**Background**

In packing and dispatch halls, people lift cartons by hand between pallets, benches and conveyors. The cartons stand side by side, so only their tops can be reached. These firms need a hand-guided, air-balanced lifting arm on wheels. It carries the weight while one person steers. We expect to build 60 a year.

**Goals**

- Lift closed cartons of 10 to 60 kg, up to 600 × 420 × 380 mm, in batches of equal weight.
- Work from 850 to 1,800 mm from the machine's centre, all the way round.
- Set a 380 mm high carton on the floor, or with its underside at 1,000 mm.
- Turn the carton through 270° and keep it level.
- Lift at 0.35 m/s; guiding force under 50 N.
- If the air fails, the carton must not fall: hold it, or set it down within 10 s.
- It must not be possible to release a hanging carton. If one tears off, the arm must not fly up.

**Constraints**

- Shop air at 0.5 to 0.7 MPa through G1/4; no electricity.
- In work it stands free on the floor and must not tip with 1.5 times the rated load at full reach. It is moved empty, by one person.
- It passes a 1,300 mm wide opening and works under 3.1 m of headroom. Mass under 500 kg.
- The push handle takes 300 N; the guiding handle takes 150 N of leaning.
- Grippers are exchanged at four M10 bolts on an 80 mm circle. The machine must also fit our floor plates, with twelve M16 bolts on a 370 mm circle.
- Indoors, in card dust, without daily greasing.
- EN 14238 for the manipulator, EN 13155 for the gripper.
- We have a general steel workshop for sawing, sheet and plate work, machining, welding and painting. Outside suppliers offer castings, forgings, extrusions, mouldings, heat treatment and pneumatic components.

The designer's answer:

**What the arm has to carry**

The gripper comes to about 16 kg, the wrist to 7 kg, and half the forearm counts for 6 kg. With 60 kg that makes 89 kg at the arm's end. A relief valve will allow 72 kg of load, so I size the links for 101 kg, or 0.99 kN.

**Choosing a linkage that balances everywhere**

1. **A pantograph.** A single parallelogram beam 1.8 m long must swing ±16° for 1 m of lift. That draws the load in by 71 mm, and it cannot come in to 850 mm without another joint. In a pantograph, one foot slides plumb and the other level, and the load copies both movements. The lifting force is then the same in every position, so one air pressure balances the load.

2. **Ratio 10.** The lift foot moves 130 mm for 1,170 mm at the tool, and the reach foot 133 mm for 1,330 mm. With a ratio of 6, 1 m of lift needs a 200 mm stroke instead of 111 mm, in both the guide and the cylinder below it. The price of 10 is force, and play: the rollers' 0.2 mm becomes about 2 mm at the tool.

3. **Links.** The rear link is 1,400 mm long and the forearm 1,550 mm. The front link is worst loaded with the arm out and up: 10 × 0.99 kN × 1.22 for its slant = 12 kN. The forearm is a 70 × 50 × 4 mm tube in S355. With 72 kg of load, gripper and wrist, 95 kg in all, it bends with 0.93 kN × 1.395 m = 1.30 kN m at the front link's pin. That is about 105 MPa across the hub's hole, ignoring the welded hub, and about 110 MPa beside the hose's hole just beyond it, against a yield of 355 MPa. Fatigue at the hub's welds isn't shown and has to be worked out.

4. **Keeping the carton level.** A tool that hangs free would tip under an off-centre carton or a hand on the handle. Two rods and a pair of elbow plates carry the head's upright direction to the wrist. Their ends are threaded, so the drop tube can be set close to plumb.

**Air as the counterweight**

5. **Lift cylinder, bore 160, rod 32.** The lift carriage and rear link sink as the load rises, and their 27 kg save 27 / 9 = 3 of the 89 kg. Holding 60 kg therefore takes 9 × 86 kg × 9.81 = 7.6 kN. The annulus of 19,300 mm² gives that at 0.39 MPa. Bore 125 would need 0.66 MPa, above the lowest supply. At the relief valve's 0.45 MPa the pull is 8.7 kN. A 20 mm rubber ring at each cap ends the stroke; the lower one takes the full pull, 8,700 N / 5,390 mm² = 1.6 MPa.

6. **The links' own weight.** A counterweight would add mass and swing out behind. Two bought cylinders of bore 63 pull on the front link instead, each with 0.24 MPa × 2,800 mm² = 670 N. Their feet ride above the reach foot, so their moment follows the links' lean.

7. **Guides.** Track rollers run between hardened C45 rails. The reach shaft carries 5 kN at each roller, and with the short links' pull it sees about 235 MPa. It is therefore quenched and tempered 42CrMo4. Sealed ball bearings in the links need no daily grease.

**Turning without winding up the hoses**

8. **Slew.** Two tapered roller bearings 30212 sit with their seats 138 mm apart. With the relief valve's 72 kg, load, gripper and wrist tilt the head with 0.93 kN × 2.065 m = 1.92 kN m, and the links bring it to about 2.05. That puts at most 2.05 / 0.138 = 15 kN on each. The spindle's 58 mm waist sees about 107 MPa. Air rises through a rotary joint inside the spindle, so the slew is endless. A spring-loaded friction pad stops drifting.

9. **Swivel.** Two bearings 32005 carry the tool. Pins stop it at ±150°, which protects its hose.

**Gripping from above, and failing safely**

10. **Suction plate.** Side clamps find no room between cartons. A foam ring of 300 mm bore at 20 kPa of vacuum holds 1.4 kN, 2.4 times the load's weight. Only at that vacuum does the lift pressure change from "empty" to "loaded".

11. **Air failure.** Lock-up valves close at 0.45 MPa, and a sink valve lowers the load at 0.17 m/s. The 8 litre receiver meanwhile feeds the ejector: 17 s at 55 l/min uses 15.6 litres, a drop of about 0.2 MPa.

12. **Lost load and early release.** A hydraulic snubber rated 10 kN locks above 60 mm/s, or 0.54 m/s at the tool. A 60 kg load that tears off frees 5.3 kN. The release is blocked while the lift cylinder holds over 0.14 MPa; a 10 kg carton gives about 0.17 MPa. A mushroom valve at the handle shuts in all three cylinders.

**Standing free on a small base**

13. **A 25 mm steel deck, 1,000 mm square, as ballast.** It weighs about 186 kg. Four jacks outside its corners put the tipping line 540 mm from the centre. I estimate tipping at 105 kg of load. A 40 kg frame would lose about 80 kg m of the 160 kg m in hand, and 60 kg at full reach needs 92.

14. **Casters only for travel.** Their contact points can come within 370 mm of the centre. That leaves 160 − 435 × 0.17 = 86 kg m in hand, where 60 kg at full reach needs 102: it would tip. The machine travels empty, with slew and reach pinned. A valve at each jack must keep the arm from lifting until all four are down, yet never cut the suction on a hanging load; their circuit has to be worked out. They must sense the jacks' travel, not their load, because 60 kg at full reach over one corner takes the weight off the opposite foot.

**Hoses**

A four-core tube runs inside the front link and forearm to the handle. It hangs in a loop in the head and slides in grommets, because its path changes as the arm stretches.

**Making 60 a year**

- Plates: laser cut, then drilled or reamed. Hand-touched edges are tumbled or milled.
- Links: sawn tube with welded hubs. Bearing seats are bored after welding, which would distort them.
- Slew housing: sand-cast iron with a core, then turned. A solid bar of its flange size would weigh 72 kg.
- Rails: milled, induction hardened and ground. One dowel hole and one slot let any rail fit any side plate.
- Head frame: dowel holes reamed through both pieces together, so each set is numbered.
- Swivel drum and suction dish: spun, for which an outside supplier has to be found. Covers: cut from sheet, three of the four folded.
- Bought: bearings, rollers, balance cylinders, valves, snubber, receiver, casters and jacks.

**Assembly and service**

1. Weld and machine the frames; ream the head set; paint.
2. Fit casters, jacks, receiver and column to the deck.
3. Preload the slew unit on the bench, then bolt it to the column and add the head's floor.
4. Lay one side plate flat and stack shafts, carriages, lift unit, rising links and lower rod on it.
5. Set the head on its floor and close it with the second side plate.
6. Add forearm, elbow plates, upper rod, wrist, balance cylinders and tool.
7. Fit valves and hoses, test for leaks, set the pressures and the pilot throttle, close the covers, and bolt on the push handle.

For service, pin the reach, then shut the inlet and bleed the receiver and the arm's lock-up valve.

**Check against the brief**

The model that follows doesn't yet have the jack valves, the reach carriage's friction pad or the floor kit; all three must be in it before release.

- Payload 60 kg: met by force, with 72 kg at the relief valve. The carton is drawn with two straps; whether a lid without them carries 60 kg has to be tested.
- Carton size: missed for tops narrower than the foam ring's 300 mm bore, which can't seal, and doubtful up to its 364 mm outside. They need a smaller plate, and the buyer has to name the smallest carton.
- Working radius: met, 735 to 2,065 mm.
- Height: met. A 380 mm carton reaches the floor, and its underside reaches 1,139 mm. On a floor plate that takes the floor kit's riser.
- All the way round: met above the base. Missed on the floor beside a jack, where a carton clears the foot only from about 1,010 mm out. Moving the jacks in by 160 mm would cost the tipping margin, so a question to the buyer: can floor stacks stay clear of the four corners? Close in, a carton must also pass above the push handle, 960 mm high.
- Carton turn: met, 300°. Level: kept by the rods, but not shown. They are set by whole turns, and one turn of the lower rod tilts the carton by at least 2 / 88 = 1.3°. A left-hand thread at one end would allow finer setting; play and sag are to be tested.
- Lift speed: 45 mm/s at the piston gives 0.4 m/s; to be tested.
- Guiding force: to be tested.
- Air failure: 7 s for the full height by calculation; to be tested. Missed over open floor for cartons under 349 mm high: the suction plate comes down no further, so they drop when the vacuum fades. The lift needs more travel downward.
- Release: missed for the same low cartons. At the end of the stroke a buffer takes their weight, the cylinder's pressure falls and the release opens; a valve that blocks it there has to be worked out. Torn-off load: provided for; to be tested.
- No electricity: met. Supply of 0.5 MPa: only 0.05 above the point where the lock-up valves shut; to be tested.
- Tipping: missed until the jack valves' circuit is worked out, because nothing yet keeps the arm from lifting with the jacks up. On its jacks, tipping is estimated at 105 kg against 90; to be tested.
- Opening: met, 1,160 mm over the jack feet. Headroom: met, about 2.73 m.
- Mass: planned at 380 kg, the pieces add up to about 435 kg; under 500, to be weighed. Moving by one person: to be tested.
- Handles: met. 300 N gives 95 MPa in the push handle's legs, or at most 190 if one leg takes it all, where S235 yields at 235. 150 N at a corner of the guiding loop gives at most 51 MPa in its tube, and twists the 6 mm spine plate at up to about 90 MPa in shear, where S355 yields at about 205.
- Bolt circles: met, 80 mm at the tool flange and 370 mm at the column's foot. On a floor plate the deck comes off, and the receiver loses its place. A floor kit then hangs it from a stand beside the column's foot, with the air unit and check valve at its inlet and one tube to the column's port. Without the deck the arm would also stand 210 mm lower and lift a carton's underside to only 1,139 − 210 = 929 mm, so the kit needs a riser 210 mm high, with the 370 mm circle at both ends. It must also bridge the jack valves, which go with the deck.
- Card dust and greasing: sealed bearings and a rod wiper; life to be tested.
- EN 14238: to be assessed. EN 13155: its five-minute hold is missed on porous card, so the load is set down instead; whether the standard allows that for a hand-guided gripper has to be settled.

**Trade-offs I accept**

- Reach has no brake in work, so the deck must be levelled. The bubble level still leaves about 0.17°, which pulls the load with 3 N. Only the guides' own friction stands against that, so keeping the load where it is left counts as missed. A friction pad like the slew's must hold it, and a seat for it that can't turn on the reach carriage has to be worked out; its drag adds to the guiding force. On a deck left sloping the load can still run off: a pad that held it at 2°, 89 × 9.81 × sin 2° = 30 N, would make the push uphill 60 N.
- Each new carton weight needs the "loaded" regulator reset. Forgotten, it can push a 10 kg carton up with 490 N. An adjustable one-way throttle in the balance valve's pilot line therefore builds that up slowly and lets it go freely; the setting that leaves time to stop it at the knob has to be found by test.
- With the tool in and up, the elbow swings nearly 1 m behind the column, some 2.3 m above the floor. At a height of 1.8 m the lower rod is already about 690 mm from the centre, past the deck's edge, and can strike a head. That stays open until a guard or a barred zone is worked out.
- The folded covers and the dish rim need their edges broken by hand.

design.py (build123d, millimetres) builds the pieces and their assembly, and ends with product, the parts list, where each made piece names the folder of its shop programs. Its other words: bodies: what moves as one, the first standing still; joins: how the copies of a body hold; joints: a tree, each at 0 in the pose drawn; stops: copies that meet at the end of a range; loops: pins that close a linkage; couples: gears, screws, belts and cables; cables: drawn only; order: each copy with the way it comes from, and how far; show: about six seconds of the product at work; carries: the load of its use; yearly: how many are made in a year; spec: the ratings, loads, sizes and flows of such a product; drives: what moves each axis; tools: tool points with their payload; tolerances: datums, sizes and fits that matter, by piece. Part 1 of 4:

FILE: design.py
"""Mobile pneumatic pantograph balancer for 60 kg, with a suction plate for cartons."""

import math

from build123d import *


# ---------------------------------------------------------------- pantograph
# Points are (x, z) in the plane of the arm. A rides in the upright guide, D in the level one,
# B and C are the elbow pins, E takes the short links and F is the wrist. A, D and F stay in line.
RATIO = 10
REAR_L, FOREARM_L = 1400, 1550
A, D = (245, 1125), (45, 1215)
LIFT, REACH = (-45, 85), (-25, 108)  # travel of A and of D: 1,170 and 1,330 at the tool
LOWER_CRANK, UPPER_CRANK = (85, 25), (-90, 100)  # where the level rods stand off the links
TOOL_AHEAD, SWIVEL = 60, 150
PAYLOAD = 60  # with the deck levelled on its four jacks; on its casters it travels empty, slew and reach pinned


def shifted(point, by):
    return (point[0] + by[0], point[1] + by[1])


def polar(point, length, angle):
    return shifted(point, (length * math.cos(math.radians(angle)), length * math.sin(math.radians(angle))))


def heading(a, b):
    return math.degrees(math.atan2(b[1] - a[1], b[0] - a[0]))


F = (A[0] + RATIO * (D[0] - A[0]), A[1] + RATIO * (D[1] - A[1]))
SPAN = math.dist(A, F)
LINK_ANGLE = heading(A, F) - math.degrees(math.acos((REAR_L**2 + SPAN**2 - FOREARM_L**2) / (2 * REAR_L * SPAN)))
B = polar(A, REAR_L, LINK_ANGLE)
FOREARM_ANGLE = heading(B, F)
HEEL_L, SHORT_L = REAR_L / RATIO, FOREARM_L / RATIO
FRONT_L = REAR_L - HEEL_L
C, E = polar(B, SHORT_L, FOREARM_ANGLE), polar(A, HEEL_L, LINK_ANGLE)
ANCHOR, H = shifted(A, LOWER_CRANK), shifted(B, LOWER_CRANK)
G, W = shifted(B, UPPER_CRANK), shifted(F, UPPER_CRANK)
TOOL_X = F[0] - TOOL_AHEAD

# ---------------------------------------------------------------- standards
M5, M6, M8, M10, M12, M16 = 5, 6, 8, 10, 12, 16
G18, G14, G38 = 9.73, 13.16, 16.66  # ISO 228 pipe threads, by their major diameter
PITCH = {5: 0.8, 6: 1, 8: 1.25, 10: 1.5, 12: 1.75, 16: 2, 20: 1.5, 24: 2, 25: 1.5, 30: 1.5, 35: 1.5, 60: 2, G18: 0.907, G14: 1.337, G38: 1.337}
CORE = {5: 4.2, 6: 5, 8: 6.8, 10: 8.5, 12: 10.2, 16: 14, 20: 18.5, 24: 22, G14: 11.8, G38: 15.25}  # tap drills
CLEAR = {5: 5.5, 6: 6.6, 8: 9, 10: 11, 12: 13.5, 16: 17.5}
RELIEF = {10: 7.7, 16: 13, 20: 17.6, 24: 21, 25: 22.6, 60: 57}  # DIN 76 thread undercuts
COVER_TAP, PLATE_TAP, RAIL_TAP, CASTER_TAP, PIN_TAP, FRAME_TAP, PORT_TAP, RELIEF_W = 11, 12, 13, 14, 16, 18, 14, 4
SMALL_GROOVE_D, SMALL_GROOVE_W = 16, 3.4  # ISO 3601 groove for 2.5 mm cord
PIN, SEAT, SEAT_W, HUB_SEAT_W, SHOULDER = 25, 47, 12, 16, 41  # ball bearings 6005 and, double-row, 3005
SMALL_PIN, SMALL_SEAT, SMALL_SEAT_W, SMALL_SHOULDER = 12, 28, 12, 24  # double-row ball bearing 3001
BALL_D, BALL_W, RACE_D, RACE_W, RACE_SHOULDER = 18, 10, 22, 7, 19.5  # spherical plain bearing GE12 C of ISO 12240-1, in each rod end
BALL_SHIM_D, BALL_SHIM_T = 18, 1  # a DIN 988 shim on each face of its ball
BALL_STACK = BALL_W + 2 * BALL_SHIM_T
SLEW_PIN, SLEW_SEAT, SLEW_T = 60, 110, 23.75  # tapered roller bearing 30212
SWIVEL_T, SWIVEL_CORNER, JOURNAL_FILLET = 15, 0.6, 0.5  # tapered roller bearing 32005, 25 x 47
ROLLER_D, ROLLER_W = 52, 25  # track roller NUTR25
DOWEL, DOWEL_L, LEAD_IN, EDGE, PLAY, PRESS, GRIP_FIT, WELD_GAP = 8, 24, 0.5, 1, 0.05, 0.04, 0.02, 0.2
BUSH_PRESS, GLAND_PRESS = 0.05, 0.08  # each closes its bore by over half as much, which the play allows for
SEAT_BORE, SMALL_SEAT_BORE, SLEW_BORE, SLEW_JOURNAL = SEAT - GRIP_FIT, SMALL_SEAT - GRIP_FIT, SLEW_SEAT - PRESS, SLEW_PIN + PRESS
SPACER_D, SMALL_SPACER_D, SPACER_PLAY, SPACER_EDGE = 30, 17, 0.2, 0.3
CAP_D, CAP_T, DRAW = 31, 4, 1  # at each screw a pin is DRAW shorter than the stack that it clamps
EDGE_BREAK, RIM_BREAK = 0.3, 0.2  # on the cut edges that a hand meets, and on the rim of the dish; drawn only where no program cuts them
SHIM_T = 2  # laminated shims, peeled from 3 to what a welded fork leaves

# ---------------------------------------------------------------- base
BASE_ANGLE = -60
DECK, DECK_T, DECK_CORNER, DECK_Z = 1000, 25, 40, 210
DECK_HOLE, LEVEL_AT, LEVEL_SIZE = 250, (-180, 180), (30, 11)  # the hole under the column, and the bubble level that the jacks are set by
RECEIVER_AT, RECEIVER_D, RECEIVER_L, RECEIVER_HOLES, RECEIVER_FOOT_T, RECEIVER_PORTS = (-200, 80), 140, 560, (170, 360), 5, (-40, -80)  # 8 litres, under the deck
LUG_W, LUG_T, LUG_REACH = 50, 20, 85
CORNER_R = (DECK - DECK_CORNER) / math.sqrt(2)
JACK_R, JACK_FOOT, JACK_COLLAR = CORNER_R + LUG_REACH, 80, 35
JACK_RISE, JACK_DROP = DECK_Z - LUG_T - JACK_COLLAR, 15  # from where its foot just meets the floor
CASTER_PITCH, CASTER_HOLES, CASTER_PLATE_T, WHEEL_D, WHEEL_W, TRAIL = 820, (80, 60), 5, 150, 40, 40
HANDLE_D, HANDLE_WALL, HANDLE_W, HANDLE_Y, HANDLE_R = 30, 2, 810, 470, 75
HANDLE_KNEE, HANDLE_H, HANDLE_LEAN = 480, 735, 14
PLUG_L, PLUG_RIM = 35, 3
FOOT_D, FOOT_T, FOOT_BORE, FOOT_PCD, FOOT_BOLTS = 420, 12, 140, 370, 12
COLUMN_D, COLUMN_WALL, COLUMN_L = 165, 5, 308
GUSSET_W, GUSSET_H, GUSSET_T, GUSSET_LAND = 100, 150, 8, 12
FLANGE_D, FLANGE_T, FLANGE_PCD, FLANGE_BOLTS, SPIGOT_D, SPIGOT_H = 215, 18, 188, 6, 140, 5
FLANGE_BORE, REGISTER_DEPTH = 136, 12
INLET_H, INLET_ANGLE, BOSS_D, BOSS_L = 200, 125, 24, 24
COLUMN_Z = DECK_Z + FOOT_T
SLEW_Z = COLUMN_Z + COLUMN_L + FLANGE_T

# ---------------------------------------------------------------- slew unit, heights above SLEW_Z
HOUSING_H, HOUSING_FLANGE_T, HOUSING_FOOT_D, HOUSING_TOP_D, HOUSING_FILLET = 249, 16, 162, 138, 3
HOUSING_BORE, LOWER_SEAT, UPPER_SEAT, CHAMBER_D, CHAMBER = 98, 72, 210, 126, (84, 182)
PARKED, LOCK_H, LOCK_HOLE, LOCK_FLOOR, LOCK_TIP, LOCK_L, LOCK_TRAVEL = 30, 200, 12.5, 61, 12, 40, 11  # the transport lock
LOCK_Y, LOCK_BLOCK, LOCK_PITCH = 74.5, (50, 28, 85), 30
DRAG_H, DRAG_PAD_D, DRAG_PAD_L, DRAG_SCREW_L, DRAG_TAP = 234, 13.8, 14, 25, 17  # the friction pad that keeps the slew from drifting
DISC_D, DISC_BORE, DISC_STACK = 12.5, 6.2, 5  # six disc springs DIN 2093 A 12.5, 6 long when free: 500 N
SEAL_LAND, SEAL_W, TAB_T, SLEW_NUT_T, KEYWAY_W = 75, 12, 1.5, 11, 8
SPINDLE_END, SPINDLE_WAIST, SPINDLE_FLANGE_D, SPINDLE_FLANGE_T, SPINDLE_PCD = 28, 58, 130, 16, 96
PILOT_D, PILOT_H = 50, 10
LID_D, LID_T, LID_PCD, LID_SCREWS = 138, 5, 124, 4
STEM_D, STEM_L, STEM_THREAD_L, STEM_BORE, STEM_GROOVE, STEM_SOCKET, STEM_COLLAR = 20, 58, 22, 8, 48, 30, (30, 6)
FLOOR_Z = 815

# ---------------------------------------------------------------- head
HEAD_FRONT, HEAD_REAR, HEAD_W, HEAD_TOP, BROW_Z, ROOF_ANGLE = -155, 388, 280, 1372, 1253, 20
CHIN_Z, TAIL_Z, SKIRT = 905, 932, [(-130, 825), (20, 825), (190, 875)]
SHEET_T, SHEET_R, END_FLANGE, ROOF_FLANGE, PANEL_W, VISOR_L = 1.5, 2, 42, 58, 252, 55
NOTCH_W, NOTCH_Z = 130, 1160  # the rear link leans back into it, with 25 at each side for a finger
FRONT_SCREWS, REAR_SCREWS = (950, 1190), (975, 1245)
FRAME_GAP, SIDE_T, SIDE_TOP = 224, 10, 1285  # 1 mm clear of each guide shoe, as the load leans the plates in by 0.4
FLOOR_X, FLOOR_T, FLOOR_SCREWS, FLOOR_DOWELS = (-125, 95), 25, (-110, -70, 40, 80), (-90, 60)
SHELF_L, SHELF_T, SHELF_Z, SHELF_SCREWS, SHELF_DOWELS = 200, 20, 875, (-80, 0, 80), (-40, 40)  # the plate over the lift cylinder
WINDOW, WINDOW_R = ((-75, 895), (80, 895), (155, 955), (155, 1130), (-75, 1130)), 20
SLOT_AT, SLOT_L, SLOT_W = (328, 1105), 290, 46
TIE, ROOF_SCREW, VALVE_TIE_Z, REAR_TIE_Z = 25, 32, 1135, 1080
RAIL_T, RAIL_H, RAIL_PLAY, LEVEL_RAIL_L, LIFT_RAIL_L = 20, 32, 0.2, 296, 300
STOP_T, STOP_W, STOP_PITCH, PAD_W, PAD_T = 16, 44, 26, 22, 20  # the rollers end the reach on rubber pads of 70 Shore A, two deep at the front
STOP_DOWN = 5  # the stop block passes under the roof's tie bar
SHOE_D, SHOE_T, SHOE_SINK = 44, 8, 18.3
CARRIAGE_PITCH, CARRIAGE_R, CARRIAGE_T, CARRIAGE_GAP = 100, 36, 12, 116
MAST_H, MAST_T, MAST_R, MAST_TOP_R, REACH_PITCH = 216, 8, 26, 18, 70  # the two plates of the reach carriage
NOSE_AT, NOSE_R, THROAT, BAR = (-127, -55), 20, (-55, -20, -15), 30  # the lift carriage reaches forward to the snubber
SNUBBER_D, SNUBBER_Z, SNUBBER_L, SNUBBER_IN, SNUBBER_SEAT_R, RING_NUT = 35, 775, 200, 20, 32, (52, 44, 8)  # M35 x 1.5 all along, between two nuts KM7
PARK_AT, PLUNGER_D, PLUNGER_PIN, PLUNGER_TRAVEL, PLUNGER_HOLE, EAR_R = (-20, 85), 20, 12, 10, 34, 20  # an index plunger pins the reach carriage fully in
VALVE_PLATE_T, VALVE_PLATE_W, VALVE_PLATE_SCREWS, VALVE_T, PANEL_HOLE = 6, 220, (-75, 0, 75), 24, 30.5
REGULATORS = [(-55, 880), (0, 880), (55, 880)]  # arm weight, empty, loaded: (y, z)
MANIFOLD, ARM_LOCK, SELECTOR, SHUTTLE, BALANCER, JUNCTION = (0, 945), (-40, 980), (48, 1000), (55, 1050), (-48, 1035), (0, 1095)
MANIFOLD_HOLES, BLOCK_HOLES, BALANCER_HOLES = [(-88, 0), (88, 0)], [(-33, 0), (33, 0)], [(-36, 26), (36, 26)]
FRAME_Y = FRAME_GAP / 2
SIDE_FRONT, SIDE_REAR = HEAD_FRONT + 2 * SHEET_T, HEAD_REAR - 2 * SHEET_T
COVER_SCREW_Y = FRAME_Y + SIDE_T / 2
LOWER_AXLE, FRONT_AXLE = (A[0], A[1] - CARRIAGE_PITCH), (D[0] - REACH_PITCH, D[1])
SNUBBER = shifted(A, NOSE_AT)
PLUNGER = shifted((D[0] + REACH[1], D[1]), PARK_AT)
RAIL_OFF = (ROLLER_D + RAIL_T) / 2
FRONT_PAD, REAR_PAD = (FRONT_AXLE[0] + REACH[0] - ROLLER_D / 2 - PAD_T, D[1]), (A[0] - RAIL_OFF - RAIL_T / 2, D[1])  # the rear one lies on the back of a lift rail
UNDER_PAD = shifted(FRONT_PAD, (-PAD_T, 0))
STOP = shifted(UNDER_PAD, (-STOP_T / 2, -STOP_DOWN))
LEVEL_RAIL_X = REAR_PAD[0] - 1 - LEVEL_RAIL_L / 2
LEVEL_RAILS = [((LEVEL_RAIL_X, D[1] - RAIL_OFF), 0), ((LEVEL_RAIL_X, D[1] + RAIL_OFF + RAIL_PLAY), 180)]
LIFT_RAILS = [((A[0] + RAIL_OFF + RAIL_PLAY, A[1] + (sum(LIFT) - CARRIAGE_PITCH) / 2), 90), ((A[0] - RAIL_OFF, A[1] + (sum(LIFT) - CARRIAGE_PITCH) / 2), 270)]
LEVEL_SCREWS, LEVEL_DOWELS, LIFT_SCREWS, LIFT_DOWELS = (-120, 0, 120), (-60, 60), (-135, 0, 135), (-70, 70)
RAIL_SLOT_L, RAIL_SLOT_W, DOWEL_DEPTH = 10, DOWEL + GRIP_FIT, DOWEL_L - SIDE_T + 2  # a rail's second dowel has 1 of room each way along the rail
BROW = (HEAD_FRONT, BROW_Z)
RIDGE = (HEAD_FRONT + (HEAD_TOP - BROW_Z) / math.tan(math.radians(ROOF_ANGLE)), HEAD_TOP)


def under_brow(depth):
    """The corner of front wall and roof, so far inside both."""
    return polar(BROW, depth / math.cos(math.radians(45 - ROOF_ANGLE / 2)), ROOF_ANGLE / 2 - 45)


ROOF_HOLE = polar(under_brow(2 * SHEET_T), ROOF_SCREW, ROOF_ANGLE)
TIES = [(polar(ROOF_HOLE, TIE / 2, ROOF_ANGLE - 90), ROOF_ANGLE), ((FLOOR_X[0] + TIE / 2, VALVE_TIE_Z), 90), ((SIDE_REAR - TIE / 2, REAR_TIE_Z), 90)]
FRAME_SCREWS = [*((x, FLOOR_Z + FLOOR_T / 2) for x in FLOOR_SCREWS), *((A[0] + x, SHELF_Z + SHELF_T / 2) for x in SHELF_SCREWS), *(at for at, _ in TIES)]
FRAME_DOWELS = [*((x, FLOOR_Z + FLOOR_T / 2) for x in FLOOR_DOWELS), *((A[0] + x, SHELF_Z + SHELF_T / 2) for x in SHELF_DOWELS)]
LOCK_SCREWS = [(s * LOCK_PITCH / 2, LOCK_Y + LOCK_BLOCK[1] / 2) for s in (-1, 1)]
RAIL_SCREWS = [*(polar(at, s, a) for at, a in LEVEL_RAILS for s in LEVEL_SCREWS), *(polar(at, s, a) for at, a in LIFT_RAILS for s in LIFT_SCREWS)]
RAIL_DOWELS = [*(polar(at, s, a) for at, a in LEVEL_RAILS for s in LEVEL_DOWELS), *(polar(at, s, a) for at, a in LIFT_RAILS for s in LIFT_DOWELS)]
STOP_SCREWS = [shifted(STOP, (0, s * STOP_PITCH / 2)) for s in (-1, 1)]
VALVE_SCREWS = [shifted(at, hole) for at, holes in ((MANIFOLD, MANIFOLD_HOLES), (JUNCTION, MANIFOLD_HOLES), (ARM_LOCK, BLOCK_HOLES), (SELECTOR, BLOCK_HOLES), (SHUTTLE, BLOCK_HOLES), (BALANCER, BALANCER_HOLES))
                for hole in holes]
PLATE_SCREWS = [*((y, FLOOR_Z + FLOOR_T / 2) for y in VALVE_PLATE_SCREWS), (0, VALVE_TIE_Z)]

# ---------------------------------------------------------------- lift cylinder
BORE, BARREL_D, BARREL_L = 160, 170, 225
END_CAP, END_CAP_R, TOP_CAP_T, BOTTOM_CAP_T, CAP_SPIGOT = 190, 12, 35, 28, 10
TIE_ROD_PITCH, TIE_ROD_THREAD, TIE_ROD_DEPTH, MOUNT_PITCH, PORT_X, PORT_Y, PORT_D = 156, 30, 24, 120, -20, -58, 12.5
CAP_VALVE_Y, CAP_VALVE_L, WAY_X, WAY_D = 42, 48, -48, 8  # sink valve and relief valve, in the front of the top cap
GROOVE_D, BAND_D, GROOVE_W = 154, 157, 4.1  # for 3.5 mm cord
PISTON_CUP_D, PISTON_CUP_H, ROD_CUP_D, ROD_CUP_H, CUP_PLAY, WIPER_H = 150, 7, 40, 6, 0.5, 5  # lip seals 160 x 150 x 7 and 32 x 40 x 6, wiper 32 x 40 x 5
BUFFER_D, BUFFER_BORE, BUFFER_T, NUT_WELL_D, NUT_WELL = 100, 56, 20, 36, 14  # the piston ends the lift on a rubber ring at each cap
PISTON_D, PISTON_T, BAND_W = 159, 35, 10
ROD_D, ROD_PLAY, ROD_NECK, ROD_THREAD, ROD_THREAD_L, ROD_FLATS = 32, 0.12, 20, 24, 41, 19
GLAND_D, GLAND_FLANGE_D, GLAND_FLANGE_T = 45, 54, 4
EYE_L, EYE_W, EYE_HEAD, EYE_FLOAT, EYE_SLEEVE, ROD_IN_EYE = 60, 48, 26, 2, 60, 24
TOP_CAP_Z = SHELF_Z - TOP_CAP_T
BARREL_Z = TOP_CAP_Z - BARREL_L
PISTON_Z = BARREL_Z + CAP_SPIGOT + BUFFER_T - LIFT[0]
TIE_ROD_L = 20 + BARREL_L + BOTTOM_CAP_T + 18
ROD_L = LOWER_AXLE[1] - EYE_L + ROD_IN_EYE - PISTON_Z - PISTON_T

# ---------------------------------------------------------------- links
TUBE_WALL, FOREARM_WALL, TUBE_R = 3, 4, 6
REAR_W, REAR_D, REAR_GAP = 80, 60, 115
FRONT_W, FRONT_GAP = 40, 150
FOREARM_W, FOREARM_D, TAIL, TAIL_MITRE, NOSE = 50, 70, 38, 20, 24
HUB_D, HUB_L, HEEL_HUB_D, HEEL_HUB_L, SMALL_HUB_D, SADDLE_LAND = 58, 60, 70, 112, 36, 1.5
FORK_GAP, FORK_T = 64, 6
REAR_CHEEK_T, REAR_CHEEK_L, REAR_CHEEK_R, REAR_CHEEK_W = 8, 250, 32, 48
FRONT_CHEEK_R, FRONT_CHEEK_BENDS, FRONT_CHEEK_L, PLATE_BEND_R = 28, (155, 245), 330, 14
AXLE_D, SHORT_T, SHORT_R, SHORT_Y, SHORT_GAP = 36, 20, 32, 46, 100
ELBOW_R, CRANK_R, BUSH_D, BUSH_L = 30, 18, 36, 7.8
HOSE_HOLE, FRONT_HOSE, FOREARM_HOSE, GROMMET_D, GROMMET_BORE, GROMMET_LIP = 25, 70, 55, 28, 21, 1.5
ROD_END_L, ROD_END_R, ROD_END_W, ROD_END_T = 110, 21, 28, 25
LEVEL_D, LEVEL_BORE, STUD_IN, STUD_DEPTH, ADJUST = 22, 14, 30, 33, 60
UPPER_TUBE_L = FOREARM_L - 2 * (ROD_END_L + ADJUST)
LOWER_ADJUST, SHORT_TUBE_L = 90, 270
LOWER_TUBE_L = REAR_L - 2 * ROD_END_L - LOWER_ADJUST - SHORT_TUBE_L
MAST_Y = CARRIAGE_GAP / 2 + CARRIAGE_T
ROLLER_Y = MAST_Y + MAST_T
SHAFT_L = 2 * (ROLLER_Y + ROLLER_W)

# ---------------------------------------------------------------- the two cylinders that carry the arm's own weight
# Their feet ride straight above D, and they pull. Their moment on the links then goes as the links' lean, like that of the weight.
BALANCE_Y, CROSS_BAR_DOWN = 94, 110
BALANCE_CAP, BALANCE_BARREL_D, BALANCE_BORE, BALANCE_ROD_D, BALANCE_CAPS = 78, 70, 63, 20, (32, 64, 321, 353)  # ISO 15552, 63 x 200
BALANCE_EYE_W, BALANCE_LUG_W, BALANCE_LUG_L, EYE_PLAY = 21, 15, 20, 0.2  # its spherical rear eye MP6
STUD_D, STUD_FLATS, STUD_PIN, PULL_TUBE_L = 25, 22, 16, 320
FINE_PITCH, FINE_CORE, FINE_THREAD_L, FINE_IN = 1.5, 14.5, 32, 22  # the M16 x 1.5 rod end of ISO 15552
BALANCE_FOOT = (D[0], D[1] + MAST_H)
CROSS_BAR = polar(C, -CROSS_BAR_DOWN, LINK_ANGLE)
BALANCE_L, BALANCE_ANGLE = math.dist(BALANCE_FOOT, CROSS_BAR), heading(BALANCE_FOOT, CROSS_BAR)
PULL_TUBE_AT = BALANCE_L - ROD_END_L - PULL_TUBE_L

# ---------------------------------------------------------------- wrist and tool
HOOD_FRONT, HOOD_HEEL, HOOD_DROP, HOOD_BROW, HOOD_R, HOOD_CORNER, HOOD_HOSE, BULKHEAD = -128, 8, 45, 124, 28, 14, -26, 20
DRUM_D, DRUM_H, DRUM_R, DRUM_T, DRUM_HOLE = 160, 72, 15, 1.5, 82
SWIVEL_FLANGE_T, SWIVEL_HUB_D, SWIVEL_H, SWIVEL_SEAT, SWIVEL_GAP = 12, 84, 62, 27, 6
STOP_PIN_R, STOP_PIN_IN = 31, DOWEL_L - SWIVEL_GAP + 1
SOCKET_D, SOCKET_L, SOCKET_DEPTH, SOCKET_FLATS, CROSS_BOLT_UP, CROSS_HOLE = 76, 110, 85, 70, 20, 12.2
DROP_D, DROP_WALL, DROP_PLAY, DROP_HOSE_Z = 48.3, 3.2, 0.3, 1765  # 1 1/2 inch pipe
TOOL_FLANGE_D, TOOL_FLANGE_T, TOOL_PCD, TOOL_BOLTS, TOOL_Z, TUBE_IN = 100, 12, 80, 4, 1356, 9
LOOP_W, LOOP_L, LOOP_D, LOOP_WALL, LOOP_R, LOOP_Z = 520, 440, 25, 2, 50, 1292
SPINE_W, SPINE_T, SPINE_END = 76, 6, 40
HAND_VALVE, HAND_VALVE_SIZE, HAND_VALVE_HOLES, KNOB_TRAVEL = (22, -85), (74, 50, 50), [(-22, -15), (6, 15)], 6
STOP_VALVE, STOP_VALVE_SIZE, STOP_VALVE_HOLES, BUTTON_TRAVEL = (0, 95), (30, 66, VALVE_T), [(0, -26), (0, 26)], 4  # behind the post
GAUGE_X, GAUGE_Z, GAUGE_D, GAUGE_PANEL, GAUGE_PANEL_T = (10, 72, 134), -24, 42, (-20, 164, -48, 22), 3
DISH_D, DISH_H, DISH_R, DISH_T, DISH_Z, EJECTOR_AT, EJECTOR_HOLE = 400, 20, 12, 3, 1135, (125, 0), 14
SEAL_D, SEAL_BORE, SEAL_T, SQUEEZE, DISH_BOSS_T, DISH_BOSS_TAP = 364, 300, 25, 7, 25, 14
CARTON, BOARD_T, CARTON_TURN, STRAPS, STRAP_W, STRAP_T = (600, 420, 380), 5, -7, (-220, 155), 15, 0.6
DRUM_Z = F[1] - HOOD_DROP
SOCKET_Z = DRUM_Z - SWIVEL_H - SWIVEL_GAP - SOCKET_L
DROP_L = SOCKET_Z + SOCKET_DEPTH - 1 - (TOOL_Z + TOOL_FLANGE_T - TUBE_IN)
POST_Z = DISH_Z + DISH_BOSS_T + TOOL_FLANGE_T - TUBE_IN
POST_L = TOOL_Z - TOOL_FLANGE_T + TUBE_IN - POST_Z
POST_HOSE_Z = LOOP_Z + SPINE_T / 2 + HAND_VALVE_SIZE[2] / 2
CARTON_Z = DISH_Z - DISH_T - SEAL_T + SQUEEZE
STOP_PIN_ANGLE = SWIVEL + 2 * math.degrees(math.asin(DOWEL / 2 / STOP_PIN_R))

UP, DOWN = (Align.CENTER, Align.CENTER, Align.MIN), (Align.CENTER, Align.CENTER, Align.MAX)


# ================================================================ sketches and features that recur
def outline(*corners):
    """A closed outline drawn anticlockwise round corners (x, y) and circles (x, y, r); a hollow corner has r < 0."""
    corners = [(*c, 0)[:3] for c in corners]
    after = corners[1:] + corners[:1]
    normals = [heading(a, b) - 90 + math.degrees(math.asin((a[2] - b[2]) / math.dist(a[:2], b[:2]))) for a, b in zip(corners, after)]
    with BuildSketch() as sketch:
        with BuildLine():
            for a, b, before, normal in zip(corners, after, normals[-1:] + normals, normals):
                turn = (normal - before) % 360 - 360 * (a[2] < 0)
                if a[2]:
                    ThreePointArc(*(polar(a, a[2], before + turn * part) for part in (0, 0.5, 1)))
                Line(polar(a, a[2], normal), polar(b, b[2], normal))
        make_face()
    return sketch.sketch


def folded(points, t, r):
    """The section of a bent sheet whose thickness lies to the left of the line through points."""
    ways = [heading(a, b) for a, b in zip(points, points[1:])]
    right, left = [points[0]], [polar(points[0], t, ways[0] + 90)]
    for point, before, after in zip(points[1:], ways, ways[1:]):
        turn = (after - before + 180) % 360 - 180
        radius = r + t if turn > 0 else -r
        centre = polar(point, radius / math.cos(math.radians(turn / 2)), before + turn / 2 + 90)
        right.append((*centre, radius))
        left.append((*centre, t - radius))
    return outline(*right, points[-1], polar(points[-1], t, ways[-1] + 90), *left[::-1])


def stepped(z, *rows):
    """The half section of a round piece along z, from z through rows of (diameter, end)."""
    points = [(0, z)]
    for d, end in rows:
        points += [(d / 2, z), (d / 2, end)]
        z = end
    with BuildSketch(Plane.XZ) as sketch:
        Polygon(*points, (0, z), align=None)
    return sketch.sketch


def rims(builder, *places):
    """The round edges about z at each (diameter, height)."""
    return [e for e in builder.edges().filter_by(GeomType.CIRCLE) for d, z in places if abs(2 * e.radius - d) < 1e-3 and (e.arc_center - Vector(0, 0, z)).length < 1e-3]


def drilled(d, depth):
    """Blind holes down from the current locations, ending in the drill's point."""
    point = d / 2 * math.tan(math.radians(31))
    Cylinder(d / 2, depth, align=DOWN, mode=Mode.SUBTRACT)
    with Locations((0, 0, -depth)):
        Cone(0, d / 2, point, align=DOWN, mode=Mode.SUBTRACT)


def tapped(d, depth):
    """Blind threads down from the current locations, drilled three pitches deeper."""
    drilled(CORE[d], depth + math.ceil(3 * PITCH[d]))
    Cylinder(d / 2, depth, align=DOWN, mode=Mode.SUBTRACT)


def facing(point, way):
    return Plane(point, z_dir=way).location


def ring(outer, inner, length, lead_in=0):
    with BuildPart() as part:
        Cylinder(outer / 2, length, align=UP)
        Hole(inner / 2)
        if lead_in:
            chamfer(part.edges().filter_by(GeomType.CIRCLE), lead_in)
    return part.part


def box_section(w, h, wall=TUBE_WALL):
    """A hollow section across x: w along y, h along z."""
    with BuildSketch(Plane.YZ) as sketch:
        RectangleRounded(w, h, TUBE_R)
        RectangleRounded(w - 2 * wall, h - 2 * wall, TUBE_R - wall, mode=Mode.SUBTRACT)
    return sketch.sketch


def bent_tube(points, d, wall, radius):
    with BuildPart() as part:
        with BuildLine() as path:
            FilletPolyline(*points, radius=radius)
        with BuildSketch(Plane(points[0], z_dir=Vector(points[1]) - Vector(points[0]))):
            Circle(d / 2)
            Circle(d / 2 - wall, mode=Mode.SUBTRACT)
        sweep(path=path.wire())
    return part.part


# ================================================================ base
def make_deck():
    with BuildPart() as part:
        with BuildSketch() as plan:
            Rectangle(DECK, DECK)
            chamfer(plan.vertices(), DECK_CORNER)
        extrude(amount=DECK_T)
        Hole(DECK_HOLE / 2)  # a hand goes up through it to the hoses in the column
        with PolarLocations(FOOT_PCD / 2, FOOT_BOLTS, 180 / FOOT_BOLTS):
            Hole(M16 / 2)
        with Locations((-HANDLE_W / 2, HANDLE_Y), (HANDLE_W / 2, HANDLE_Y)):
            Hole(CLEAR[M12] / 2)
        with Locations(*(facing(caster.position + hole.position, (0, 0, -1)) for caster in GridLocations(CASTER_PITCH, CASTER_PITCH, 2, 2) for hole in GridLocations(*CASTER_HOLES, 2, 2))):
            tapped(M8, CASTER_TAP)
        with Locations(*(facing(Vector(RECEIVER_AT) + hole.position, (0, 0, -1)) for hole in GridLocations(*RECEIVER_HOLES, 2, 2))):
            tapped(M8, CASTER_TAP)
    return part.part


def make_jack_lug():
    with BuildPart() as part:
        extrude(outline((0, -LUG_W / 2), (LUG_REACH, 0, LUG_W / 2), (0, LUG_W / 2)), LUG_T)
        with Locations((LUG_REACH, 0)):
            Hole(M16 / 2)
    return part.part


HANDLE_BACK = (HANDLE_H - HANDLE_KNEE) * math.tan(math.radians(HANDLE_LEAN))
HANDLE_LEG = [(0, PLUG_RIM), (0, HANDLE_KNEE), (HANDLE_BACK, HANDLE_H)]
HANDLE_PATH = [*((HANDLE_W / 2, y, z) for y, z in HANDLE_LEG), *((-HANDLE_W / 2, y, z) for y, z in HANDLE_LEG[::-1])]


def make_push_handle():
    return bent_tube(HANDLE_PATH, HANDLE_D, HANDLE_WALL, HANDLE_R)


def make_handle_plug():
    shank = HANDLE_D - 2 * HANDLE_WALL - 0.3
    with BuildPart() as part:
        revolve(stepped(0, (HANDLE_D, PLUG_RIM), (shank, PLUG_L)), Axis.Z)
        chamfer(rims(part, (shank, PLUG_L)), EDGE)
        Hole(M12 / 2)
    return part.part


def make_column_foot():
    with BuildPart() as part:
        Cylinder(FOOT_D / 2, FOOT_T, align=UP)
        Hole(FOOT_BORE / 2)
        with PolarLocations(FOOT_PCD / 2, FOOT_BOLTS, 180 / FOOT_BOLTS):
            Hole(CLEAR[M16] / 2)
    return part.part


def make_column():
    with BuildPart() as part:
        add(ring(COLUMN_D, COLUMN_D - 2 * COLUMN_WALL, COLUMN_L))
        with Locations(facing((COLUMN_D / 2, 0, INLET_H), (1, 0, 0))):
            Cylinder((BOSS_D + WELD_GAP) / 2, 2 * COLUMN_WALL, align=DOWN, mode=Mode.SUBTRACT)
    return part.part


def make_gusset():
    with BuildPart() as part:
        extrude(outline((GUSSET_LAND, 0), (GUSSET_W, 0), (GUSSET_W, GUSSET_LAND), (GUSSET_LAND, GUSSET_H), (0, GUSSET_H), (0, GUSSET_LAND)), GUSSET_T)
    return part.part


def make_column_flange():
    with BuildPart() as part:
        Cylinder(FLANGE_D / 2, FLANGE_T, align=UP)
        with Locations((0, 0, FLANGE_T)):
            CounterBoreHole(FLANGE_BORE / 2, SPIGOT_D / 2, REGISTER_DEPTH)
        chamfer(rims(part, (SPIGOT_D, FLANGE_T)), LEAD_IN)
        with PolarLocations(FLANGE_PCD / 2, FLANGE_BOLTS):
            Hole(M12 / 2)
    return part.part


def make_port_boss():  # G1/4 right through
    with BuildPart() as part:
        add(ring(BOSS_D, G14, BOSS_L))
        chamfer(rims(part, (BOSS_D, 0), (BOSS_D, BOSS_L)), LEAD_IN)
    return part.part


# ================================================================ slew unit
def housing_chamber():  # cored out between the bearings
    with BuildPart() as part:
        revolve(stepped(CHAMBER[0], (CHAMBER_D, CHAMBER[1])), Axis.Z)
        fillet(part.edges().filter_by(GeomType.CIRCLE), 10)
    return part.part


def make_slew_housing():
    with BuildPart() as part:
        revolve(stepped(-SPIGOT_H, (SPIGOT_D - 2 * PLAY, 0), (FLANGE_D, HOUSING_FLANGE_T)), Axis.Z)
        with Locations((0, 0, HOUSING_FLANGE_T)):
            Cone(HOUSING_FOOT_D / 2, HOUSING_TOP_D / 2, HOUSING_H - HOUSING_FLANGE_T, align=UP)
        fillet(rims(part, (HOUSING_FOOT_D, HOUSING_FLANGE_T)), HOUSING_FILLET)
        revolve(stepped(-SPIGOT_H, (SLEW_BORE, LOWER_SEAT), (HOUSING_BORE, UPPER_SEAT), (SLEW_BORE, HOUSING_H)), Axis.Z, mode=Mode.SUBTRACT)
        add(housing_chamber(), mode=Mode.SUBTRACT)
        chamfer(rims(part, (SLEW_BORE, -SPIGOT_H), (SLEW_BORE, HOUSING_H), (SPIGOT_D - 2 * PLAY, -SPIGOT_H), (FLANGE_D, HOUSING_FLANGE_T), (HOUSING_TOP_D, HOUSING_H)), EDGE)
        with Locations((0, 0, HOUSING_FLANGE_T)), PolarLocations(FLANGE_PCD / 2, FLANGE_BOLTS):
            Cylinder(CLEAR[M12] / 2, HOUSING_FLANGE_T, align=DOWN, mode=Mode.SUBTRACT)
        with Locations(facing((0, 0, -SPIGOT_H), (0, 0, -1))), PolarLocations(LID_PCD / 2, LID_SCREWS, 45):
            tapped(M5, COVER_TAP)
        with Locations(facing((*polar((0, 0), HOUSING_FOOT_D / 2, 90 + PARKED), LOCK_H), polar((0, 0), 1, 90 + PARKED))):
            drilled(LOCK_HOLE, HOUSING_FOOT_D / 2 - LOCK_FLOOR)
    return part.part


SPINDLE_TOP = FLOOR_Z - SLEW_Z
LOWER_CONE, UPPER_CONE = LOWER_SEAT - SLEW_T, UPPER_SEAT + SLEW_T
SLEW_THREAD_END, KEYWAY_DEPTH, WAIST, SPINDLE_SCREWS = 49, 3, (76, 206), 6


def make_slew_spindle():
    with BuildPart() as part:
        revolve(stepped(SPINDLE_END, (SLEW_PIN, SLEW_THREAD_END), (RELIEF[SLEW_PIN], SLEW_THREAD_END + RELIEF_W), (SLEW_PIN, WAIST[0]), (SPINDLE_WAIST, WAIST[1]), (SLEW_JOURNAL, UPPER_CONE),
                        (SEAL_LAND, SPINDLE_TOP - SPINDLE_FLANGE_T), (SPINDLE_FLANGE_D, SPINDLE_TOP), (PILOT_D - PLAY, SPINDLE_TOP + PILOT_H)), Axis.Z)
        revolve(stepped(SPINDLE_END, (STEM_D, SPINDLE_END + STEM_SOCKET), (CORE[G14], SPINDLE_TOP + PILOT_H - PORT_TAP), (G14, SPINDLE_TOP + PILOT_H)), Axis.Z, mode=Mode.SUBTRACT)
        chamfer(rims(part, (SLEW_PIN, SPINDLE_END), (STEM_D, SPINDLE_END), (SEAL_LAND, UPPER_CONE), (PILOT_D - PLAY, SPINDLE_TOP + PILOT_H)), EDGE)
        with Locations((0, 0, SPINDLE_TOP)), PolarLocations(SPINDLE_PCD / 2, SPINDLE_SCREWS):
            Cylinder(M12 / 2, SPINDLE_FLANGE_T, align=DOWN, mode=Mode.SUBTRACT)
        with BuildSketch(Plane.YZ.offset(SLEW_PIN / 2 - KEYWAY_DEPTH)):  # for the tab washer
            with Locations((0, SPINDLE_END)):
                SlotCenterToCenter(2 * (LOWER_CONE - SPINDLE_END), KEYWAY_W, rotation=90)
        extrude(amount=KEYWAY_DEPTH, mode=Mode.SUBTRACT)
    return part.part


def make_housing_lid():
    with BuildPart() as part:
        add(ring(LID_D, STEM_D + 0.5, LID_T))
        with PolarLocations(LID_PCD / 2, LID_SCREWS, 45):
            Hole(CLEAR[M5] / 2)
    return part.part


def make_lock_block():  # hangs under the head's floor, beside the housing
    with BuildPart() as part:
        Box(*LOCK_BLOCK, align=DOWN)
        with GridLocations(LOCK_PITCH, 0, 2, 1):
            tapped(M10, FRAME_TAP)
        with Locations(facing((0, 0, LOCK_H - SPINDLE_TOP), (0, 1, 0))):
            Hole(M16 / 2)
        with Locations(facing((0, LOCK_BLOCK[1] / 2, DRAG_H - SPINDLE_TOP), (0, 1, 0))):
            CounterBoreHole(CORE[M16] / 2, M16 / 2, DRAG_TAP)
    return part.part


def make_air_stem():  # the still half of the rotary air joint
    shank = STEM_D - PLAY
    with BuildPart() as part:
        revolve(stepped(-STEM_THREAD_L, (STEM_D, -RELIEF_W), (RELIEF[STEM_D], 0), STEM_COLLAR, (shank, STEM_GROOVE), (SMALL_GROOVE_D, STEM_GROOVE + SMALL_GROOVE_W), (shank, STEM_L)), Axis.Z)
        revolve(stepped(-STEM_THREAD_L, (G14, PORT_TAP - STEM_THREAD_L), (CORE[G14], 0), (STEM_BORE, STEM_L)), Axis.Z, mode=Mode.SUBTRACT)
        chamfer(rims(part, (STEM_D, -STEM_THREAD_L), (shank, STEM_L)), EDGE)
    return part.part


# ================================================================ head
def edge_holes(thickness, screws, dowels):
    """The threads and dowel holes in both edges of a plate that lies between the side plates."""
    for side in (-1, 1):
        with Locations(*(facing((x, side * FRAME_Y, thickness / 2), (0, side, 0)) for x in screws)):
            tapped(M10, FRAME_TAP)
        with Locations(*(facing((x, side * FRAME_Y, thickness / 2), (0, side, 0)) for x in dowels)):
            drilled(DOWEL, DOWEL_DEPTH)


def make_head_floor():
    with BuildPart() as part:
        with Locations((sum(FLOOR_X) / 2, 0)):
            Box(FLOOR_X[1] - FLOOR_X[0], FRAME_GAP, FLOOR_T, align=UP)
        Hole(PILOT_D / 2)
        chamfer(rims(part, (PILOT_D, 0)), LEAD_IN)
        with PolarLocations(SPINDLE_PCD / 2, SPINDLE_SCREWS):
            Hole(CLEAR[M12] / 2)
        with Locations(*LOCK_SCREWS):
            Hole(CLEAR[M10] / 2)
        edge_holes(FLOOR_T, FLOOR_SCREWS, FLOOR_DOWELS)
        with Locations(*(facing((FLOOR_X[0], y, FLOOR_T / 2), (-1, 0, 0)) for y in VALVE_PLATE_SCREWS)):
            tapped(M6, PLATE_TAP)
    return part.part


def make_cylinder_shelf():
    with BuildPart() as part:
        Box(SHELF_L, FRAME_GAP, SHELF_T, align=UP)
        extrude(outline((-SHELF_L / 2, 1.5 * SNUBBER_SEAT_R), (NOSE_AT[0], 0, SNUBBER_SEAT_R), (-SHELF_L / 2, -1.5 * SNUBBER_SEAT_R)), SHELF_T)
        with Locations((NOSE_AT[0], 0)):
            Hole(SNUBBER_D / 2 + 0.5)
        Hole(GLAND_D / 2 + 0.1)
        chamfer(rims(part, (GLAND_D + 0.2, 0)), LEAD_IN)
        with GridLocations(MOUNT_PITCH, MOUNT_PITCH, 2, 2):
            Hole(CLEAR[M10] / 2)
        edge_holes(SHELF_T, SHELF_SCREWS, SHELF_DOWELS)
    return part.part


def make_side_plate():
    brow = under_brow(2 * SHEET_T)
    with BuildPart() as part:
        with BuildSketch():
            add(outline((FLOOR_X[0], FLOOR_Z), (FLOOR_X[1], FLOOR_Z), (A[0] - SHELF_L / 2, SHELF_Z), (A[0] + SHELF_L / 2, SHELF_Z), (A[0] + SHELF_L / 2, TAIL_Z), (SIDE_REAR, TAIL_Z), (SIDE_REAR, SIDE_TOP),
                        (PLUNGER[0] + 2 * EAR_R, SIDE_TOP), (*PLUNGER, EAR_R), (PLUNGER[0] - 2 * EAR_R, SIDE_TOP),
                        (brow[0] + (SIDE_TOP - brow[1]) / math.tan(math.radians(ROOF_ANGLE)), SIDE_TOP), (*under_brow(2 * SHEET_T + 6), 6), (SIDE_FRONT, CHIN_Z), (FLOOR_X[0], CHIN_Z)))
            add(outline(*((x, z, WINDOW_R) for x, z in WINDOW)), mode=Mode.SUBTRACT)
            with Locations(SLOT_AT):
                SlotOverall(SLOT_L, SLOT_W, rotation=90, mode=Mode.SUBTRACT)
            for places, d in ((FRAME_SCREWS, CLEAR[M10]), (RAIL_SCREWS + STOP_SCREWS, CLEAR[M8]), (RAIL_DOWELS + FRAME_DOWELS, DOWEL), ([PLUNGER], PLUNGER_D)):
                with Locations(*places):
                    Circle(d / 2, mode=Mode.SUBTRACT)
        extrude(amount=SIDE_T)
        with Locations(*(facing((SIDE_FRONT, z, SIDE_T / 2), (-1, 0, 0)) for z in FRONT_SCREWS), *(facing((SIDE_REAR, z, SIDE_T / 2), (1, 0, 0)) for z in REAR_SCREWS)):
            tapped(M5, COVER_TAP)
    return part.part


def make_tie_bar():
    with BuildPart() as part:
        Box(TIE, TIE, FRAME_GAP)
        with Locations(*(facing((0, 0, s * FRAME_Y), (0, 0, s)) for s in (-1, 1))):
            tapped(M10, FRAME_TAP)
        with Locations(facing((0, 0, 0), (0, 1, 0))):
            Hole(M6 / 2)
    return part.part


def rail_slot(x):
    with BuildSketch() as sketch:
        with Locations((x, 0)):
            SlotOverall(RAIL_SLOT_L, RAIL_SLOT_W)
    return sketch.sketch


def rail(length, screws, dowels):
    """The rollers run on its +y face; z = 0 lies on the side plate. One dowel stands in a hole and one in a slot, so any rail fits any plate."""
    with BuildPart() as part:
        Box(length, RAIL_T, RAIL_H, align=DOWN)
        with Locations(*((x, 0) for x in screws)):
            tapped(M8, RAIL_TAP)
        with Locations((dowels[0], 0)):
            Hole(DOWEL / 2)
        extrude(rail_slot(dowels[1]), -DOWEL_DEPTH, mode=Mode.SUBTRACT)
    return part.part


def make_level_rail():
    return rail(LEVEL_RAIL_L, LEVEL_SCREWS, LEVEL_DOWELS)


def make_lift_rail():
    return rail(LIFT_RAIL_L, LIFT_SCREWS, LIFT_DOWELS)


def make_stop_block():
    with BuildPart() as part:
        Box(STOP_T, STOP_W, RAIL_H, align=DOWN)
        with GridLocations(0, STOP_PITCH, 1, 2):
            tapped(M8, RAIL_TAP)
    return part.part


def make_stop_pad():
    with BuildPart() as part:
        with BuildSketch():
            RectangleRounded(PAD_W, STOP_W, 2)
        extrude(amount=PAD_T)
    return part.part


def make_valve_plate():
    top = VALVE_TIE_Z + TIE / 2
    with BuildPart() as part:
        with BuildSketch():
            with Locations((0, (FLOOR_Z + top) / 2)):
                RectangleRounded(VALVE_PLATE_W, top - FLOOR_Z, 3)
            for places, d in ((REGULATORS, PANEL_HOLE), (PLATE_SCREWS, CLEAR[M6]), (VALVE_SCREWS, M5)):
                with Locations(*places):
                    Circle(d / 2, mode=Mode.SUBTRACT)
        extrude(amount=VALVE_PLATE_T)
    return part.part


def cut_edges(builder):
    """Both rims of a folded cover's cut faces, all but those of the corner reliefs."""
    faces = [face for face in builder.faces().filter_by(GeomType.PLANE) if face.area > SHEET_T**2 and any(abs(e.length - SHEET_T) < 1e-3 for e in face.edges())]
    return [e for face in faces for e in face.edges() if abs(e.length - SHEET_T) > 1e-3]


def side_cover(edge_break):  # its roof flange reaches in over the rails, rollers and stops
    bend = SHEET_R + SHEET_T
    rear_foot, rear_top = (HEAD_REAR - bend, TAIL_Z), (HEAD_REAR - bend, HEAD_TOP - bend)
    ridge = polar(RIDGE, bend / math.cos(math.radians(ROOF_ANGLE / 2)), ROOF_ANGLE / 2 - 90)
    brow, chin = under_brow(bend), (HEAD_FRONT + bend, CHIN_Z)
    with BuildPart() as part:
        extrude(outline(*SKIRT, (SKIRT[-1][0], TAIL_Z), rear_foot, rear_top, ridge, brow, chin, (SKIRT[0][0], CHIN_Z)), SHEET_T)
        for start, end, width in ((rear_foot, rear_top, END_FLANGE), (rear_top, ridge, ROOF_FLANGE), (ridge, brow, ROOF_FLANGE), (brow, chin, END_FLANGE)):
            way = heading(start, end)
            edge = Plane(polar(end, -1, way), x_dir=polar((0, 0), 1, way - 90), z_dir=polar((0, 0), -1, way))
            extrude(edge * folded([(-5, 0), (bend, 0), (bend, width)], SHEET_T, SHEET_R), math.dist(start, end) - 2, dir=edge.z_dir)
        if edge_break:
            chamfer(cut_edges(part), edge_break)
        for x, heights in ((HEAD_FRONT, FRONT_SCREWS), (HEAD_REAR, REAR_SCREWS)):
            with Locations(*(facing((x, z, HEAD_W / 2 - COVER_SCREW_Y), (1, 0, 0)) for z in heights)):
                Cylinder(CLEAR[M6] / 2, 4 * SHEET_T, mode=Mode.SUBTRACT)
    return part.part


def make_right_cover(edge_break=EDGE_BREAK):
    with BuildPart() as part:
        add(side_cover(edge_break))
        with Locations(PLUNGER):
            Hole(PLUNGER_HOLE / 2)
        if edge_break:
            chamfer(part.edges(Select.LAST).filter_by(GeomType.CIRCLE), edge_break)
    return part.part


def make_left_cover(edge_break=EDGE_BREAK):
    with BuildPart() as part:
        add(mirror(side_cover(edge_break), Plane.XY, mode=Mode.PRIVATE))
    return part.part


def make_front_cover(edge_break=EDGE_BREAK):
    brow = under_brow(SHEET_T)
    with BuildPart() as part:
        extrude(folded([polar(brow, VISOR_L, ROOF_ANGLE), brow, (brow[0], CHIN_Z)], SHEET_T, SHEET_R), PANEL_W / 2, both=True)
        if edge_break:
            chamfer(cut_edges(part), edge_break)
        with Locations(*(facing((brow[0], z, s * COVER_SCREW_Y), (1, 0, 0)) for z in FRONT_SCREWS for s in (-1, 1)), facing(ROOF_HOLE, polar((0, 0), 1, ROOF_ANGLE + 90))):
            Cylinder(CLEAR[M6] / 2, 4 * SHEET_T, mode=Mode.SUBTRACT)
    return part.part


def make_rear_cover():
    top, half, notch = HEAD_TOP - 4 * SHEET_T, PANEL_W / 2, NOTCH_W / 2
    with BuildPart() as part:
        extrude(outline((-half, TAIL_Z), (half, TAIL_Z), (half, top), (notch + 8, top - 8, 8), (notch - 20, NOTCH_Z + 20, -20), (20 - notch, NOTCH_Z + 20, -20), (-notch - 8, top - 8, 8), (-half, top)), SHEET_T)
        with Locations(*((s * COVER_SCREW_Y, z) for z in REAR_SCREWS for s in (-1, 1)), (0, REAR_TIE_Z)):
            Hole(CLEAR[M6] / 2)
    return part.part


# ================================================================ lift cylinder
def make_barrel():
    with BuildPart() as part:
        add(ring(BARREL_D, BORE, BARREL_L))
        chamfer(rims(part, (BORE, 0), (BORE, BARREL_L)), 1.5)
    return part.part


def end_cap(thickness):
    """A square cap below z = 0 with the barrel's spigot above."""
    with BuildPart() as part:
        with BuildSketch():
            RectangleRounded(END_CAP, END_CAP, END_CAP_R)
        extrude(amount=-thickness)
        Cylinder(BORE / 2 - PLAY, CAP_SPIGOT, align=UP)
        chamfer(rims(part, (BORE - 2 * PLAY, CAP_SPIGOT)), LEAD_IN)
    return part.part


CAP_GROOVE_Z = 2

def make_top_cap():  # drawn spigot up; it hangs the other way round
    with BuildPart() as part:
        add(end_cap(TOP_CAP_T))
        with Locations((0, 0, CAP_GROOVE_Z)):
            add(ring(BORE, GROOVE_D, GROOVE_W), mode=Mode.SUBTRACT)
        Hole(GLAND_D / 2)
        chamfer(rims(part, (GLAND_D, CAP_SPIGOT)), EDGE)
        with GridLocations(TIE_ROD_PITCH, TIE_ROD_PITCH, 2, 2):
            tapped(M12, TIE_ROD_DEPTH)
        with Locations(facing((0, 0, -TOP_CAP_T), (0, 0, -1))), GridLocations(MOUNT_PITCH, MOUNT_PITCH, 2, 2):
            tapped(M10, FRAME_TAP)
        with Locations(facing((PORT_X, END_CAP / 2, -TOP_CAP_T / 2), (0, 1, 0))):
            Cylinder(G38 / 2, PORT_TAP, align=DOWN, mode=Mode.SUBTRACT)
            drilled(CORE[G38], END_CAP / 2 + PORT_Y + PORT_D)
        with Locations((PORT_X, -PORT_Y, CAP_SPIGOT)):
            drilled(PORT_D, CAP_SPIGOT + TOP_CAP_T / 2)
        with Locations(*(facing((-END_CAP / 2, s * CAP_VALVE_Y, -TOP_CAP_T / 2), (-1, 0, 0)) for s in (-1, 1))):
            Cylinder(G14 / 2, PORT_TAP, align=DOWN, mode=Mode.SUBTRACT)
            drilled(CORE[G14], END_CAP / 2 + WAY_X + WAY_D)
        with Locations(*((WAY_X, s * CAP_VALVE_Y, CAP_SPIGOT) for s in (-1, 1))):
            drilled(WAY_D, CAP_SPIGOT + TOP_CAP_T / 2)
    return part.part


def make_bottom_cap():
    with BuildPart() as part:
        add(end_cap(BOTTOM_CAP_T))
        with GridLocations(TIE_ROD_PITCH, TIE_ROD_PITCH, 2, 2):
            Hole(CLEAR[M12] / 2)
        with Locations((0, 0, CAP_SPIGOT)):
            CounterBoreHole(G14 / 2, NUT_WELL_D / 2, NUT_WELL)  # the piston's nut dips into it
    return part.part


def make_buffer():
    return ring(BUFFER_D, BUFFER_BORE, BUFFER_T)


def make_tie_rod():
    with BuildPart() as part:
        Cylinder(M12 / 2, TIE_ROD_L, align=UP)
        chamfer(part.edges().filter_by(GeomType.CIRCLE), EDGE)
    return part.part


GLAND_L, GLAND_GROOVE_Z, GLAND_SEAL_Z, GLAND_SEAL_D = CAP_SPIGOT + TOP_CAP_T + SHELF_T, 4, 18, 41


def make_rod_gland():  # it ends flush with the shelf, so that no dirt gathers round the wiper
    with BuildPart() as part:
        revolve(stepped(-GLAND_FLANGE_T, (GLAND_FLANGE_D, 0), (GLAND_D + GLAND_PRESS, GLAND_SEAL_Z), (GLAND_SEAL_D, GLAND_SEAL_Z + SMALL_GROOVE_W), (GLAND_D + GLAND_PRESS, GLAND_L)), Axis.Z)
        revolve(stepped(-GLAND_FLANGE_T, (ROD_D, GLAND_GROOVE_Z), (ROD_CUP_D, GLAND_GROOVE_Z + ROD_CUP_H + CUP_PLAY), (ROD_D, GLAND_L - WIPER_H), (ROD_CUP_D, GLAND_L)), Axis.Z, mode=Mode.SUBTRACT)
        chamfer(rims(part, (GLAND_D + GLAND_PRESS, GLAND_L), (ROD_D, -GLAND_FLANGE_T)), EDGE)
        chamfer(rims(part, (ROD_CUP_D, GLAND_L)), LEAD_IN)
    return part.part


BAND_Z, PISTON_GROOVE_Z = 6, 21


def make_piston():
    with BuildPart() as part:
        revolve(stepped(0, (PISTON_D, BAND_Z), (BAND_D, BAND_Z + BAND_W), (PISTON_D, PISTON_GROOVE_Z), (PISTON_CUP_D, PISTON_GROOVE_Z + PISTON_CUP_H + CUP_PLAY), (PISTON_D, PISTON_T)), Axis.Z)
        Hole(ROD_NECK / 2)
        chamfer(rims(part, (PISTON_D, 0), (PISTON_D, PISTON_T), (ROD_NECK, PISTON_T)), EDGE)
    return part.part


NECK_GROOVE_Z, NECK_END, ROD_TAIL, TAIL_THREAD, FLATS_L = -16, 2 - PISTON_T, PISTON_T + 26, M16, 8


def make_piston_rod():  # z = 0 lies on the piston
    collar = ROD_L - ROD_THREAD_L
    with BuildPart() as part:
        revolve(stepped(-ROD_TAIL, (TAIL_THREAD, NECK_END - RELIEF_W), (RELIEF[TAIL_THREAD], NECK_END), (ROD_NECK - PLAY, NECK_GROOVE_Z), (SMALL_GROOVE_D, NECK_GROOVE_Z + SMALL_GROOVE_W), (ROD_NECK - PLAY, 0),
                        (ROD_D - ROD_PLAY, collar), (RELIEF[ROD_THREAD], collar + RELIEF_W), (ROD_THREAD, ROD_L)), Axis.Z)
        chamfer(rims(part, (TAIL_THREAD, -ROD_TAIL), (ROD_NECK - PLAY, NECK_END), (ROD_THREAD, ROD_L), (ROD_D - ROD_PLAY, collar)), 1.2)
        with Locations(*((s * (ROD_FLATS + 10) / 2, 0, ROD_L) for s in (-1, 1))):  # on the tip, where they pass no seal
            Box(10, ROD_D, FLATS_L, align=DOWN, mode=Mode.SUBTRACT)
    return part.part


EYE_SLOT = SPACER_D + PLAY


def make_rod_eye():  # it floats on its sleeve both ways, so the guide puts no side load on the rod
    with BuildPart() as part:
        with BuildSketch():
            with Locations((0, (EYE_HEAD - EYE_L) / 2)):
                Rectangle(EYE_W, EYE_L + EYE_HEAD)
            SlotCenterToCenter(EYE_FLOAT, EYE_SLOT, mode=Mode.SUBTRACT)
        extrude(amount=EYE_W / 2, both=True)
        with Locations(facing((0, -EYE_L, 0), (0, -1, 0))):
            tapped(ROD_THREAD, ROD_IN_EYE + 4)
    return part.part


# ================================================================ carriage, shafts and spacers
def make_carriage_plate():  # the two shafts clamp the pair on its spacers
    with BuildPart() as part:
        extrude(outline((0, -CARRIAGE_PITCH, CARRIAGE_R), (*LOWER_CRANK, CRANK_R), (0, 0, CARRIAGE_R), THROAT, (*NOSE_AT, NOSE_R)), CARRIAGE_T)
        with Locations((0, 0), (0, -CARRIAGE_PITCH)):
            Hole(PIN / 2)
        with Locations(LOWER_CRANK):
            Hole(SMALL_PIN / 2)
        with Locations(NOSE_AT):
            Hole(CLEAR[M12] / 2)
    return part.part


BAR_TAP = 22


def make_snubber_bar():
    with BuildPart() as part:
        Box(BAR, BAR, CARRIAGE_GAP)
        with Locations(*(facing((0, 0, s * CARRIAGE_GAP / 2), (0, 0, s)) for s in (-1, 1))):
            tapped(M12, BAR_TAP)
        with Locations(facing((0, 0, 0), (0, 1, 0))):
            Hole(M12 / 2)
    return part.part


def make_anchor_boss():  # carries the anchor pin close to its rod end
    return ring(BOSS_D, SMALL_PIN, (CARRIAGE_GAP - FORK_GAP) / 2)
